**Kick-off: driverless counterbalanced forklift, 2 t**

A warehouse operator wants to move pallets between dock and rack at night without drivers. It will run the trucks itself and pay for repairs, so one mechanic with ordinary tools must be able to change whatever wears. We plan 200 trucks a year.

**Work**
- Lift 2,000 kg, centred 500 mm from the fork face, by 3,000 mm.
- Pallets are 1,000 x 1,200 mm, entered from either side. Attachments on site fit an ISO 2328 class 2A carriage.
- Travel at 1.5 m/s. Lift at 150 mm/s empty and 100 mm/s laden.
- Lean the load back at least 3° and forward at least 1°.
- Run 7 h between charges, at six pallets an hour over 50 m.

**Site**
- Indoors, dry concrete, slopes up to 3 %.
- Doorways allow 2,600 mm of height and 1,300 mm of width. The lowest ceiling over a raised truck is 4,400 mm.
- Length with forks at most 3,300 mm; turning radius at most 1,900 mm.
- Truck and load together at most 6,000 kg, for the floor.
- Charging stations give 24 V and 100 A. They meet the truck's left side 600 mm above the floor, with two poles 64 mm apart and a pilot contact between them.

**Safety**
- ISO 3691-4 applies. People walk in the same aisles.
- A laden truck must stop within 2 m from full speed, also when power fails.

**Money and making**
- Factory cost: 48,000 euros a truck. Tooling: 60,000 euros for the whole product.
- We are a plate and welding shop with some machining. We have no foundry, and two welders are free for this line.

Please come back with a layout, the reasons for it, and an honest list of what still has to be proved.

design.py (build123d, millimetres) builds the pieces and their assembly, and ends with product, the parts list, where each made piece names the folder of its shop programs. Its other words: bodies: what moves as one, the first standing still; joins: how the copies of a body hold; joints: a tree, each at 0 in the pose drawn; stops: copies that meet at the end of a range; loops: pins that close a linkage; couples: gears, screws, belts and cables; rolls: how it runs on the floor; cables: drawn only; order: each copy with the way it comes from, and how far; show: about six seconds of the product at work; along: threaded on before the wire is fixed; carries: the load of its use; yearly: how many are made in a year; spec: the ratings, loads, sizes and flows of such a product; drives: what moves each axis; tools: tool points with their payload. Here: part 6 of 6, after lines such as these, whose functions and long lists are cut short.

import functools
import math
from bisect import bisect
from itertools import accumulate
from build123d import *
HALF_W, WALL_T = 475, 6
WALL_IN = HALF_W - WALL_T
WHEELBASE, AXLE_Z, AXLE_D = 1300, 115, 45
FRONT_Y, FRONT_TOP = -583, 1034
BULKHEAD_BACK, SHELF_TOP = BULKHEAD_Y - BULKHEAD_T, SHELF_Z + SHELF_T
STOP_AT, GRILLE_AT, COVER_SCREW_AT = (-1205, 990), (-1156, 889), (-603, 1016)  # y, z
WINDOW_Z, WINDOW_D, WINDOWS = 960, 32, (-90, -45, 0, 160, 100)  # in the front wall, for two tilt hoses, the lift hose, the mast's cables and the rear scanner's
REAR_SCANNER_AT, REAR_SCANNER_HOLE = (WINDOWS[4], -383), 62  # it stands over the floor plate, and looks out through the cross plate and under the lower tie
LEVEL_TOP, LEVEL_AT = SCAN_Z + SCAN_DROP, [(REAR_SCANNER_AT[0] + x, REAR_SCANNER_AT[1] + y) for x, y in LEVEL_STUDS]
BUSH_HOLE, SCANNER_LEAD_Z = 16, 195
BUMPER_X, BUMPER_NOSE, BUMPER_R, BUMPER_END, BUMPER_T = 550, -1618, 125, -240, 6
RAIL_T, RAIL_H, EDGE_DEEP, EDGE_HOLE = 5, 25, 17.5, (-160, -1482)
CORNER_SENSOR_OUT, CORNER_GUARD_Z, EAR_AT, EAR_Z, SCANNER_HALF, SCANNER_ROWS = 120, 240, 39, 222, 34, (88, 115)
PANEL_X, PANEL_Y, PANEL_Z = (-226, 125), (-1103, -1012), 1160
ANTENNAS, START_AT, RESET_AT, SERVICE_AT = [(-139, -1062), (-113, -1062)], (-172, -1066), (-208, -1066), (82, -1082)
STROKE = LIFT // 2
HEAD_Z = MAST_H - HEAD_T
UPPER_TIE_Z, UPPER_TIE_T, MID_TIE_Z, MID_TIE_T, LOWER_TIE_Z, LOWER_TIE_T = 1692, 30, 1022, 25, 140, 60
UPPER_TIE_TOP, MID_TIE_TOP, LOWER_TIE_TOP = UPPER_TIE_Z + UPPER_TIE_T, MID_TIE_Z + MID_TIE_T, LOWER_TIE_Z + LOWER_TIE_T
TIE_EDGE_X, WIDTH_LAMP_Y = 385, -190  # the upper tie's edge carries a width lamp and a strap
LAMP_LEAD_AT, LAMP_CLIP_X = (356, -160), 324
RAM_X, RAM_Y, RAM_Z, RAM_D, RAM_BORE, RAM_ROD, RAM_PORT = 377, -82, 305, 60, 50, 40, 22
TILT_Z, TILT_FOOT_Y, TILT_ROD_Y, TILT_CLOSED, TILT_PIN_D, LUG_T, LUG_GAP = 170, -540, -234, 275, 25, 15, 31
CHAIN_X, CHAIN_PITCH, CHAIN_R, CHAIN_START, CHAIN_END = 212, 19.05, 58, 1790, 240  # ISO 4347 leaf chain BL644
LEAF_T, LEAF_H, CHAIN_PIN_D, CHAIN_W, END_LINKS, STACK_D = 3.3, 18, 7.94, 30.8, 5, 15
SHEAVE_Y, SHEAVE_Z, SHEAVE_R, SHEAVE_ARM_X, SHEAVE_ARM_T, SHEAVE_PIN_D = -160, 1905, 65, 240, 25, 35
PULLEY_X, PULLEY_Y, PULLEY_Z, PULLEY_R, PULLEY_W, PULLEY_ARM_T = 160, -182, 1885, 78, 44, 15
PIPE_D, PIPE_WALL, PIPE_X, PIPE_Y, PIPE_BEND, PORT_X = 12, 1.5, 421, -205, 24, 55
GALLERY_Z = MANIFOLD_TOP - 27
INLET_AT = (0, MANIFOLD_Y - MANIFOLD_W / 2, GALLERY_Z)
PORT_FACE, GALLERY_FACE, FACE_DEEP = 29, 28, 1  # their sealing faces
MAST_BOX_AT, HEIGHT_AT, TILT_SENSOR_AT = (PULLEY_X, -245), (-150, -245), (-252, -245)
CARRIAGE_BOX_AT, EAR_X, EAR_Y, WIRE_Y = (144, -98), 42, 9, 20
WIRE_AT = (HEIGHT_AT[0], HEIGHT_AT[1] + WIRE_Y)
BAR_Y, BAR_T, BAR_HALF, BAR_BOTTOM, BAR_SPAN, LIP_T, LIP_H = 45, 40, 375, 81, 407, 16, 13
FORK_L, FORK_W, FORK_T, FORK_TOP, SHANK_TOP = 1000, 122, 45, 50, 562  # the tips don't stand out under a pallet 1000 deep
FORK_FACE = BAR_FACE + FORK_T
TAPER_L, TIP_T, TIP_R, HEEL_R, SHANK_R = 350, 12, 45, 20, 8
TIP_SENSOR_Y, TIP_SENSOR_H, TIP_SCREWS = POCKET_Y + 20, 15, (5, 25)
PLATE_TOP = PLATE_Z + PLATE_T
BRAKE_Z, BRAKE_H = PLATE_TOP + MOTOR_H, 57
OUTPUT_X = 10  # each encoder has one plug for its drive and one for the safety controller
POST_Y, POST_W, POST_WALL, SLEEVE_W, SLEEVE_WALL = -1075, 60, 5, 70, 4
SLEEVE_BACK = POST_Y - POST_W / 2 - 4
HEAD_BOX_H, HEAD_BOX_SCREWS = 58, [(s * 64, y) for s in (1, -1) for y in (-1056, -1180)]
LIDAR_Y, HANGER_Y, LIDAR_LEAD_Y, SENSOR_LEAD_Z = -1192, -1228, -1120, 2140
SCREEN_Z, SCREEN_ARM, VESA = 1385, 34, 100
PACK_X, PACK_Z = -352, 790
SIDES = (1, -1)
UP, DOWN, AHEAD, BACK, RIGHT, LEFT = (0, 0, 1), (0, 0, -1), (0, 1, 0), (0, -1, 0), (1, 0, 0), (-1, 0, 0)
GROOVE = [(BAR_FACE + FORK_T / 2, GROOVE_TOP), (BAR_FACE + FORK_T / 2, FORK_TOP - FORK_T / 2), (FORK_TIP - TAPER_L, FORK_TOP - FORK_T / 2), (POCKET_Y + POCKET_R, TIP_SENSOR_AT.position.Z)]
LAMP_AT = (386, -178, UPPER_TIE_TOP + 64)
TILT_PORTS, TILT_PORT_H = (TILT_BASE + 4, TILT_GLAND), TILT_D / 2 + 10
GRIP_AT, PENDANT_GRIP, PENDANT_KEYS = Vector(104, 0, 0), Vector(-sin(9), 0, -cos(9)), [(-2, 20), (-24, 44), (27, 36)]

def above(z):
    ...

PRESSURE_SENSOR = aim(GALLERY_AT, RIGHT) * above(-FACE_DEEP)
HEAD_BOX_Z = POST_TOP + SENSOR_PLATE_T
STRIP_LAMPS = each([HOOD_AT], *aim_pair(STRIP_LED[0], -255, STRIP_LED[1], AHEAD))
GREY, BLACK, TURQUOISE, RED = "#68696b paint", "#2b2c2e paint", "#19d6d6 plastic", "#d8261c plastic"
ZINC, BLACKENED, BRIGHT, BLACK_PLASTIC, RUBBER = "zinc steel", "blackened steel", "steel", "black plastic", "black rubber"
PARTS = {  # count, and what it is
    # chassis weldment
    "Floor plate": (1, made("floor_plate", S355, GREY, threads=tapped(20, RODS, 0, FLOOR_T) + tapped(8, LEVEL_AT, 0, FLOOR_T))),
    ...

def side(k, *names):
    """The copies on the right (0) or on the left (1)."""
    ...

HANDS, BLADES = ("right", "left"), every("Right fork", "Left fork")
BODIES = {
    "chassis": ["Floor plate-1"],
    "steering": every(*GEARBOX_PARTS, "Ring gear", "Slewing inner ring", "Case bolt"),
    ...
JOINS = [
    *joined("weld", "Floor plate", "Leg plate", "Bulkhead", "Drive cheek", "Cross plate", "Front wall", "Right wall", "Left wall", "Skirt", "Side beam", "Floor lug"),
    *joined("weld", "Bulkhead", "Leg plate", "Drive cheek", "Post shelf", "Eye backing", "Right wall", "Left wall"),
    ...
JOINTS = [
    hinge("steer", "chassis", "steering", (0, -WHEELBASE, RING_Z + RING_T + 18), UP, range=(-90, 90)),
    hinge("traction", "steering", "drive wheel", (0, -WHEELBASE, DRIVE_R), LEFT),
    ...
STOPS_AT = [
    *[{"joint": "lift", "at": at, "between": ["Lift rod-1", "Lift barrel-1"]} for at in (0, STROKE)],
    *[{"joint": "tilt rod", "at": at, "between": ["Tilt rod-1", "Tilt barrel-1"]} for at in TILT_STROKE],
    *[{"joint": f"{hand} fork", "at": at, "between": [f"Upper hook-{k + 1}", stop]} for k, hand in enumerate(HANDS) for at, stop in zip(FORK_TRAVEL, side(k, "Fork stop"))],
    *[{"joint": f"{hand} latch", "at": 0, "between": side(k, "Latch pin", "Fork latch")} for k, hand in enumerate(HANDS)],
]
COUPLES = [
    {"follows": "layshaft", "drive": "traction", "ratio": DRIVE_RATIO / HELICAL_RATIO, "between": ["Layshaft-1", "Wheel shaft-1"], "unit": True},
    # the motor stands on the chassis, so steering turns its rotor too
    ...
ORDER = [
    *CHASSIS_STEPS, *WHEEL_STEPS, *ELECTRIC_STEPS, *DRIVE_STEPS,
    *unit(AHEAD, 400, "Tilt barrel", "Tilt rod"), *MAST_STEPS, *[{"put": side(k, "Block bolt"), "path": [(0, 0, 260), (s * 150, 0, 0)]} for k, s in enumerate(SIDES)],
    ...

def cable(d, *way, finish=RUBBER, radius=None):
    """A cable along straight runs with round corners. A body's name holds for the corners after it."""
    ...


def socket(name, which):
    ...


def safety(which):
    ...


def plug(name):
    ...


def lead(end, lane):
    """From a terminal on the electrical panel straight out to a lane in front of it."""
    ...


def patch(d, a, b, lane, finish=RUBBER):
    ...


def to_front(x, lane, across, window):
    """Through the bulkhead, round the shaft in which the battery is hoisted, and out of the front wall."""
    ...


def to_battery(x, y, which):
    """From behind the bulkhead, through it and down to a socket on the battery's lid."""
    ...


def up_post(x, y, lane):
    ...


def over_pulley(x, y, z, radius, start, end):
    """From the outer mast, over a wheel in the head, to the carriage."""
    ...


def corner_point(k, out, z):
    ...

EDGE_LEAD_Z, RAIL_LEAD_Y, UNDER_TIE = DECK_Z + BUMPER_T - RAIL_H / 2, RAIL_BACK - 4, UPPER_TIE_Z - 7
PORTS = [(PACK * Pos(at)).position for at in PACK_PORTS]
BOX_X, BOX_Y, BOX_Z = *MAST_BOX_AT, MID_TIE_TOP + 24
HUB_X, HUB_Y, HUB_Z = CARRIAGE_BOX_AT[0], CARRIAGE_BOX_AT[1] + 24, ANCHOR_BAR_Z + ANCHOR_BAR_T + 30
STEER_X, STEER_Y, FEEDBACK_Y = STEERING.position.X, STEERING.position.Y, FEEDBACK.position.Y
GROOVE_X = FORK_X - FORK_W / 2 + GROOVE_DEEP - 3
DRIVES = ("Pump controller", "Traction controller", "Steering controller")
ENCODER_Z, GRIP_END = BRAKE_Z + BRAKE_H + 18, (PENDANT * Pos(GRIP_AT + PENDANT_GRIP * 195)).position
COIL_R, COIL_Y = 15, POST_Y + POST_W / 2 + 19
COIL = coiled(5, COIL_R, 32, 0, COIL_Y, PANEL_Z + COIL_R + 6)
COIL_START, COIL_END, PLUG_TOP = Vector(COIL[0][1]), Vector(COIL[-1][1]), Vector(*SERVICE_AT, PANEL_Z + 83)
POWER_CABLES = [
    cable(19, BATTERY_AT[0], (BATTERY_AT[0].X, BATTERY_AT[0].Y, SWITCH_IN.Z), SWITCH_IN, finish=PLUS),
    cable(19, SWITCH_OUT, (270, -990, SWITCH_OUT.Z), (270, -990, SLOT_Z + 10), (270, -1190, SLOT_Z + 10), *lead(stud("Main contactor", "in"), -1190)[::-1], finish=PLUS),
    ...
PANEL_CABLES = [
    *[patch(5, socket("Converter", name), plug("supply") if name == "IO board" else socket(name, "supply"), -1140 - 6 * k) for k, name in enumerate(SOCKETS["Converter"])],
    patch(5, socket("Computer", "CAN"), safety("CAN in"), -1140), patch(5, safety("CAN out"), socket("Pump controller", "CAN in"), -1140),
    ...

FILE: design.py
STOP_CABLES = [
    *[patch(5, safety(name), socket(name, "torque off"), -1146 - 6 * k) for k, name in enumerate(DRIVES)],
    patch(5, safety("contactor"), socket("Main contactor", "coil and mirror contact"), -1164), patch(5, safety("valves"), plug("valve supply"), -1152),
    cable(5, (45, -WHEELBASE + 45, BRAKE_Z + 42), (95, -1205, BRAKE_Z + 42), *lead(safety("brake"), -1175)[::-1]),
    cable(5, (-OUTPUT_X, -WHEELBASE + 38, ENCODER_Z), (-OUTPUT_X, -1185, ENCODER_Z), *lead(safety("speed"), -1185)[::-1]),
    cable(5, (STEER_X - OUTPUT_X, FEEDBACK_Y, PLATE_TOP + 62), (STEER_X - OUTPUT_X, FEEDBACK_Y, 530), (STEER_X - OUTPUT_X, -1200, 600), *lead(safety("steering angle"), -1200)[::-1]),
    *[cable(5, corner_point(k, CORNER_SENSOR_OUT - 37, SCANNER_LEAD_Z), corner_point(k, 14, SCANNER_LEAD_Z), corner_point(k, 14, 545), (s * 240, -1400, 545), (s * 240, -1176, 700),
            *lead(safety(f"{hand} scanner"), -1176)[::-1]) for k, (hand, s) in enumerate(zip(HANDS, SIDES))],
    cable(5, *lead(safety("rear scanner"), -1170), *to_front(340, -1170, -702, WINDOWS[4]), *[(WINDOWS[4], y, z) for y, z in ((-525, 900), (FRONT_Y + 4, 820), (FRONT_Y + 4, LEVEL_TOP + 25), (REAR_SCANNER_AT[1] - 40, LEVEL_TOP + 25))]),
    cable(4, (EDGE_HOLE[0], BUMPER_NOSE - RAIL_T, EDGE_LEAD_Z), (*EDGE_HOLE, EDGE_LEAD_Z), (*EDGE_HOLE, 520), (-215, -1440, 560), (-215, -1190, 760), *lead(safety("edge"), -1190)[::-1]),
    cable(5, (HALF_W - 50, *STOP_AT), (0, *STOP_AT), *lead(safety("right stop"), STOP_AT[0])[::-1]),
    cable(5, (36 - HALF_W, STOP_AT[0], STOP_AT[1] + 19), (36 - HALF_W, STOP_AT[0], 1058), (-245, STOP_AT[0], 1058), (-245, -1150, 900), *lead(safety("left stop"), -1150)[::-1]),
    cable(4, *lead(safety("reset"), -1158), (RESET_AT[0], -1158, 1060), (*RESET_AT, 1060), (*RESET_AT, PANEL_Z - 21)),
    *[cable(5, *lead(end, lane), (SERVICE_AT[0] + dx, lane, 1045), (SERVICE_AT[0] + dx, SERVICE_AT[1], 1045), (SERVICE_AT[0] + dx, SERVICE_AT[1], PANEL_Z - 21))
      for end, lane, dx in ((safety("pendant"), -1166, 3), (socket("Computer", "pendant"), -1150, -3))],
    {"d": 5, "finish": RUBBER, "through": [
        *cable(5, GRIP_END, GRIP_END + PENDANT_GRIP * 25, (COIL_START.X - 12, COIL_Y - 24, COIL_START.Z + 22), COIL_START - Vector(0, 22, 0), COIL_START)["through"][:-1], *COIL,
        *cable(5, COIL_END, COIL_END + Vector(0, 24, 0), PLUG_TOP + Vector(40, 80, -45), PLUG_TOP + Vector(40, 14, 22), PLUG_TOP + Vector(0, 0, 22), PLUG_TOP)["through"][1:]]},
]
DRIVE_CABLES = [
    cable(5, (OUTPUT_X, -WHEELBASE + 38, ENCODER_Z), (OUTPUT_X, -1160, ENCODER_Z), *lead(socket("Traction controller", "encoder"), -1160)[::-1]),
    cable(10, (STEER_X, STEER_Y, PLATE_TOP + 264), (STEER_X, STEER_Y, 800), (297, -1240, 800), *lead(socket("Steering controller", "motor"), -1200)[::-1]),
    cable(5, (STEER_X + OUTPUT_X, FEEDBACK_Y, PLATE_TOP + 62), (STEER_X + OUTPUT_X, FEEDBACK_Y, 505), (-90, -1195, 505), (250, -1195, 505), *lead(socket("Steering controller", "encoder"), -1195)[::-1]),
    cable(7, (PACK_X + 66, BULKHEAD_BACK - 250, PACK_Z + 2), (-230, BULKHEAD_BACK - 250, PACK_Z + 2), (-200, -1205, 840), (145, -1205, 840), *lead(plug("valves"), -1170)[::-1]),
]
BODY_CABLES = [
    cable(4, (WALL_IN - 40, *GRILLE_AT), (345, *GRILLE_AT), (330, -1190, 800), *lead(plug("speaker"), -1190)[::-1]),
    cable(4, (14 - WALL_IN, GRILLE_AT[0], GRILLE_AT[1] + 46), (14 - WALL_IN, GRILLE_AT[0], 1066), (-255, GRILLE_AT[0], 1066), *lead(plug("fan"), -1156)[::-1]),
    *[cable(4, (at * above(18)).position, (at * above(50)).position, (s * 300, -1290, 1062), (s * 150, -1215, 1000), *lead(plug("strips") + Vector(s * 3, 0, 0), -1215)[::-1])
      for at, s in zip(STRIP_LAMPS, SIDES)],
]
POST_CABLES = [
    cable(5, *lead(socket("Network switch", "lidar"), -1130), *up_post(0, POST_Y + 10, -1130), (0, POST_Y + 10, HEAD_BOX_Z + 20), (0, LIDAR_LEAD_Y, HEAD_BOX_Z + 20),
          (0, LIDAR_LEAD_Y, HEAD_BOX_Z + HEAD_BOX_H + 22), (0, LIDAR_Y + 46, HEAD_BOX_Z + HEAD_BOX_H + 22)),
    cable(5, *lead(socket("Network switch", "obstacle sensor"), -1137), *up_post(-8, POST_Y, -1137), (-8, POST_Y, 2040), (0, POST_Y + 2, SENSOR_LEAD_Z), (0, -1180, SENSOR_LEAD_Z), (0, HANGER_Y, 2129)),
    cable(5, *lead(socket("Computer", "screen"), -1144), *up_post(0, POST_Y - 6, -1144), (0, POST_Y - 6, SCREEN_Z - 12), (0, SLEEVE_BACK - SCREEN_ARM, SCREEN_Z - 12)),
    *[cable(3, *lead(socket("Radio", f"antenna {k + 1}"), -1120 - 4 * k), (180, -1120 - 4 * k, 1066), (x, -1120 - 4 * k, 1066), (x, y, 1066), (x, y, PANEL_Z - 11)) for k, (x, y) in enumerate(ANTENNAS)],
    cable(4, (*START_AT, PANEL_Z - 21), *to_battery(*START_AT, "key")),
]
MAST_CABLES = [
    *[cable(7, *lead(end, lane), *to_front(356 + dx, lane, dx - 690, WINDOWS[3] + dx), (BOX_X + dx, -440, WINDOW_Z - 30), "outer mast", (BOX_X + 3 * dx, -340, BOX_Z), (BOX_X + 3 * dx, BOX_Y - 32, BOX_Z))
      for end, lane, dx in ((plug("mast"), -1186, -4), (socket("Network switch", "pallet camera"), -1146, 4))],
    cable(4, "outer mast", (BOX_X - 34, BOX_Y - 14, BOX_Z), (HEIGHT_AT[0] + 34, BOX_Y - 14, BOX_Z)),
    cable(4, "outer mast", (HEIGHT_AT[0] - 34, BOX_Y + EAR_Y, BOX_Z - 4), (TILT_SENSOR_AT[0] + 30, BOX_Y + EAR_Y, BOX_Z - 4)),
    cable(4, "outer mast", (PRESSURE_SENSOR * above(54)).position, (BOX_X + 60, PIPE_Y, GALLERY_Z), (BOX_X + 60, BOX_Y - 22, GALLERY_Z), (BOX_X + 60, BOX_Y - 22, BOX_Z), (BOX_X + 34, BOX_Y - 22, BOX_Z)),
    *[cable(3, "outer mast", (BOX_X + s * 16 + dx, BOX_Y + 24, BOX_Z - 10), (BOX_X + s * 16 + dx, dx - 180, BOX_Z - 10),
            *[(s * x, y, z) for x, y, z in ((LAMP_CLIP_X + dx, dx - 180, BOX_Z - 10), (LAMP_CLIP_X + dx, RAIL_LEAD_Y, BOX_Z + 30), (LAMP_CLIP_X + dx, RAIL_LEAD_Y, UNDER_TIE), *end)])
      for s in SIDES for dx, end in ((-2, [(*LAMP_LEAD_AT, UNDER_TIE), (*LAMP_LEAD_AT, 1750), (*LAMP_AT[:2], 1750), (*LAMP_AT[:2], LAMP_AT[2] - 16)]),
                                     (2, [(400, -150, UNDER_TIE), (400, -150, UPPER_TIE_Z + 14), (400, WIDTH_LAMP_Y + 24, UPPER_TIE_Z + 14)]))],
    *[{"d": 10, "finish": RUBBER, "through": over_pulley(PULLEY_X + dx, PULLEY_Y, PULLEY_Z, PULLEY_R, BOX_Z + 20, HUB_Z + 20)} for dx in (-10.5, 0, 10.5)],
    cable(5, "carriage", (HUB_X, HUB_Y, HUB_Z + 10), (HUB_X, -30, HUB_Z + 10), (0, -30, 320), (0, BAR_Y - 5, 320)),
    *[cable(4, "carriage", (HUB_X + s * 16, HUB_Y, HUB_Z), (HUB_X + s * 16, 0, HUB_Z), (s * 60, 30, 250), (s * 60, GROOVE[0][0], 290), (s * 60, GROOVE[0][0], 180), (s * 102, GROOVE[0][0], 180),
            f"{hand} fork", (s * (GROOVE_X - 34), *GROOVE[0]), *[(s * GROOVE_X, y, z) for y, z in (*GROOVE, (TIP_SENSOR_Y, GROOVE[-1][1]))], finish=GREY, radius=HEEL_R) for hand, s in zip(HANDS, SIDES)],
    cable(1, "outer mast", (*WIRE_AT, MID_TIE_TOP + 94), "inner mast", (*WIRE_AT, HEAD_Z - 18), finish="stainless steel"),
]
HOSES = [
    cable(16, PORTS[2], PORTS[2] + Vector(0, 0, 45), *to_front(-352, PORTS[2].Y, -700, WINDOWS[2]), (0, -430, WINDOW_Z - 35), "outer mast", (0, -340, GALLERY_Z), (0, INLET_AT[1] + FACE_DEEP - 28, GALLERY_Z), radius=50),
    *[cable(13, PORTS[k], PORTS[k] + Vector(0, 0, 45), *to_front(22 * k - 396, PORTS[k].Y, -660 - 20 * k, WINDOWS[k]), (WINDOWS[k], -525, 400), "tilt barrel",
            (0, TILT_FOOT_Y + TILT_PORTS[k], 300), (0, TILT_FOOT_Y + TILT_PORTS[k], TILT_Z + TILT_PORT_H)) for k in range(2)],
]
CHAINS = [{"d": STACK_D, "finish": BLACKENED, "through": over_pulley(s * CHAIN_X + t * STACK_D / 2, SHEAVE_Y, SHEAVE_Z, CHAIN_R, *(z + END_LINKS * CHAIN_PITCH + LEAF_H / 2 for z in (CHAIN_START, CHAIN_END)))}
          for s in SIDES for t in SIDES]
CABLES = CHAINS + POWER_CABLES + PANEL_CABLES + STOP_CABLES + DRIVE_CABLES + BODY_CABLES + POST_CABLES + MAST_CABLES + HOSES

PAYLOAD_AT = (0, FORK_FACE + 500, FORK_TOP)
product = {
    "name": "Autonomous counterbalanced stacker, 2 t",
    "yearly": 200,
    "pieces": {name: what for name, (_, what) in PARTS.items()},
    "bodies": BODIES,
    "joins": JOINS,
    "joints": JOINTS,
    "stops": STOPS_AT,
    "loops": [{"between": ["tilt rod", "outer mast"], "at": (0, TILT_ROD_Y, TILT_Z), "axis": RIGHT}],
    "couples": COUPLES,
    "rolls": {"along": AHEAD, "wheels": [["traction", "Drive tyre-1"], *[[f"{hand} load wheel", *side(k, "Wheel tread")] for k, hand in enumerate(HANDS)]], "driven_by": "traction"},
    "drives": [
        {"joint": "traction", "by": ["Traction stator-1", "Traction rotor-1"], "rated": 195, "peak": 500, "speed": 690, "brake": True, "with": "steer"},
        {"joint": "steer", "by": ["Steering motor-1", "Steering shaft-1"], "rated": 300, "peak": 600, "speed": 60},
        {"joint": "lift", "by": ["Lift barrel-1", "Lift rod-1"], "rated": 52000, "peak": 58000, "speed": 75, "brake": True},  # both cylinders; a seated valve is the brake
        {"joint": "tilt", "by": ["Tilt barrel-1", "Tilt rod-1"], "rated": 30000, "peak": 35000, "speed": 2, "brake": True},  # pushing, against the load; a valve is the brake
    ],
    "tools": [{"on": BLADES[0], "at": PAYLOAD_AT, "payload_kg": 2000}],  # both forks share the load
    "carries": [{"on": BLADES, "newtons": 19600}],
    "cables": CABLES,
    "order": ORDER,
    "show": [
        {"move": {"traction": 400}, "seconds": 1.2},
        {"move": {"lift": 150, "tilt": 3}, "seconds": 0.8},
        {"move": {"traction": 0}, "seconds": 1.2},
        {"move": {"steer": 90}, "seconds": 0.6},
        {"move": {"steer": 0, "tilt": 0, "lift": STROKE}, "seconds": 1.8},
        {"move": {"lift": 0}, "seconds": 1.2},
    ],
    "spec": {"size": (2770, 1145, 2290), "grams": 3300000, "volts": 24, "run_hours": 7,
             "flows": [{"of": "oil", "bar": 150, "in": (0, INLET_AT[1] - 24, GALLERY_Z), "out": (RAM_X + 10, RAM_Y, RAM_Z + RAM_PORT), "bore": 6}]},
}
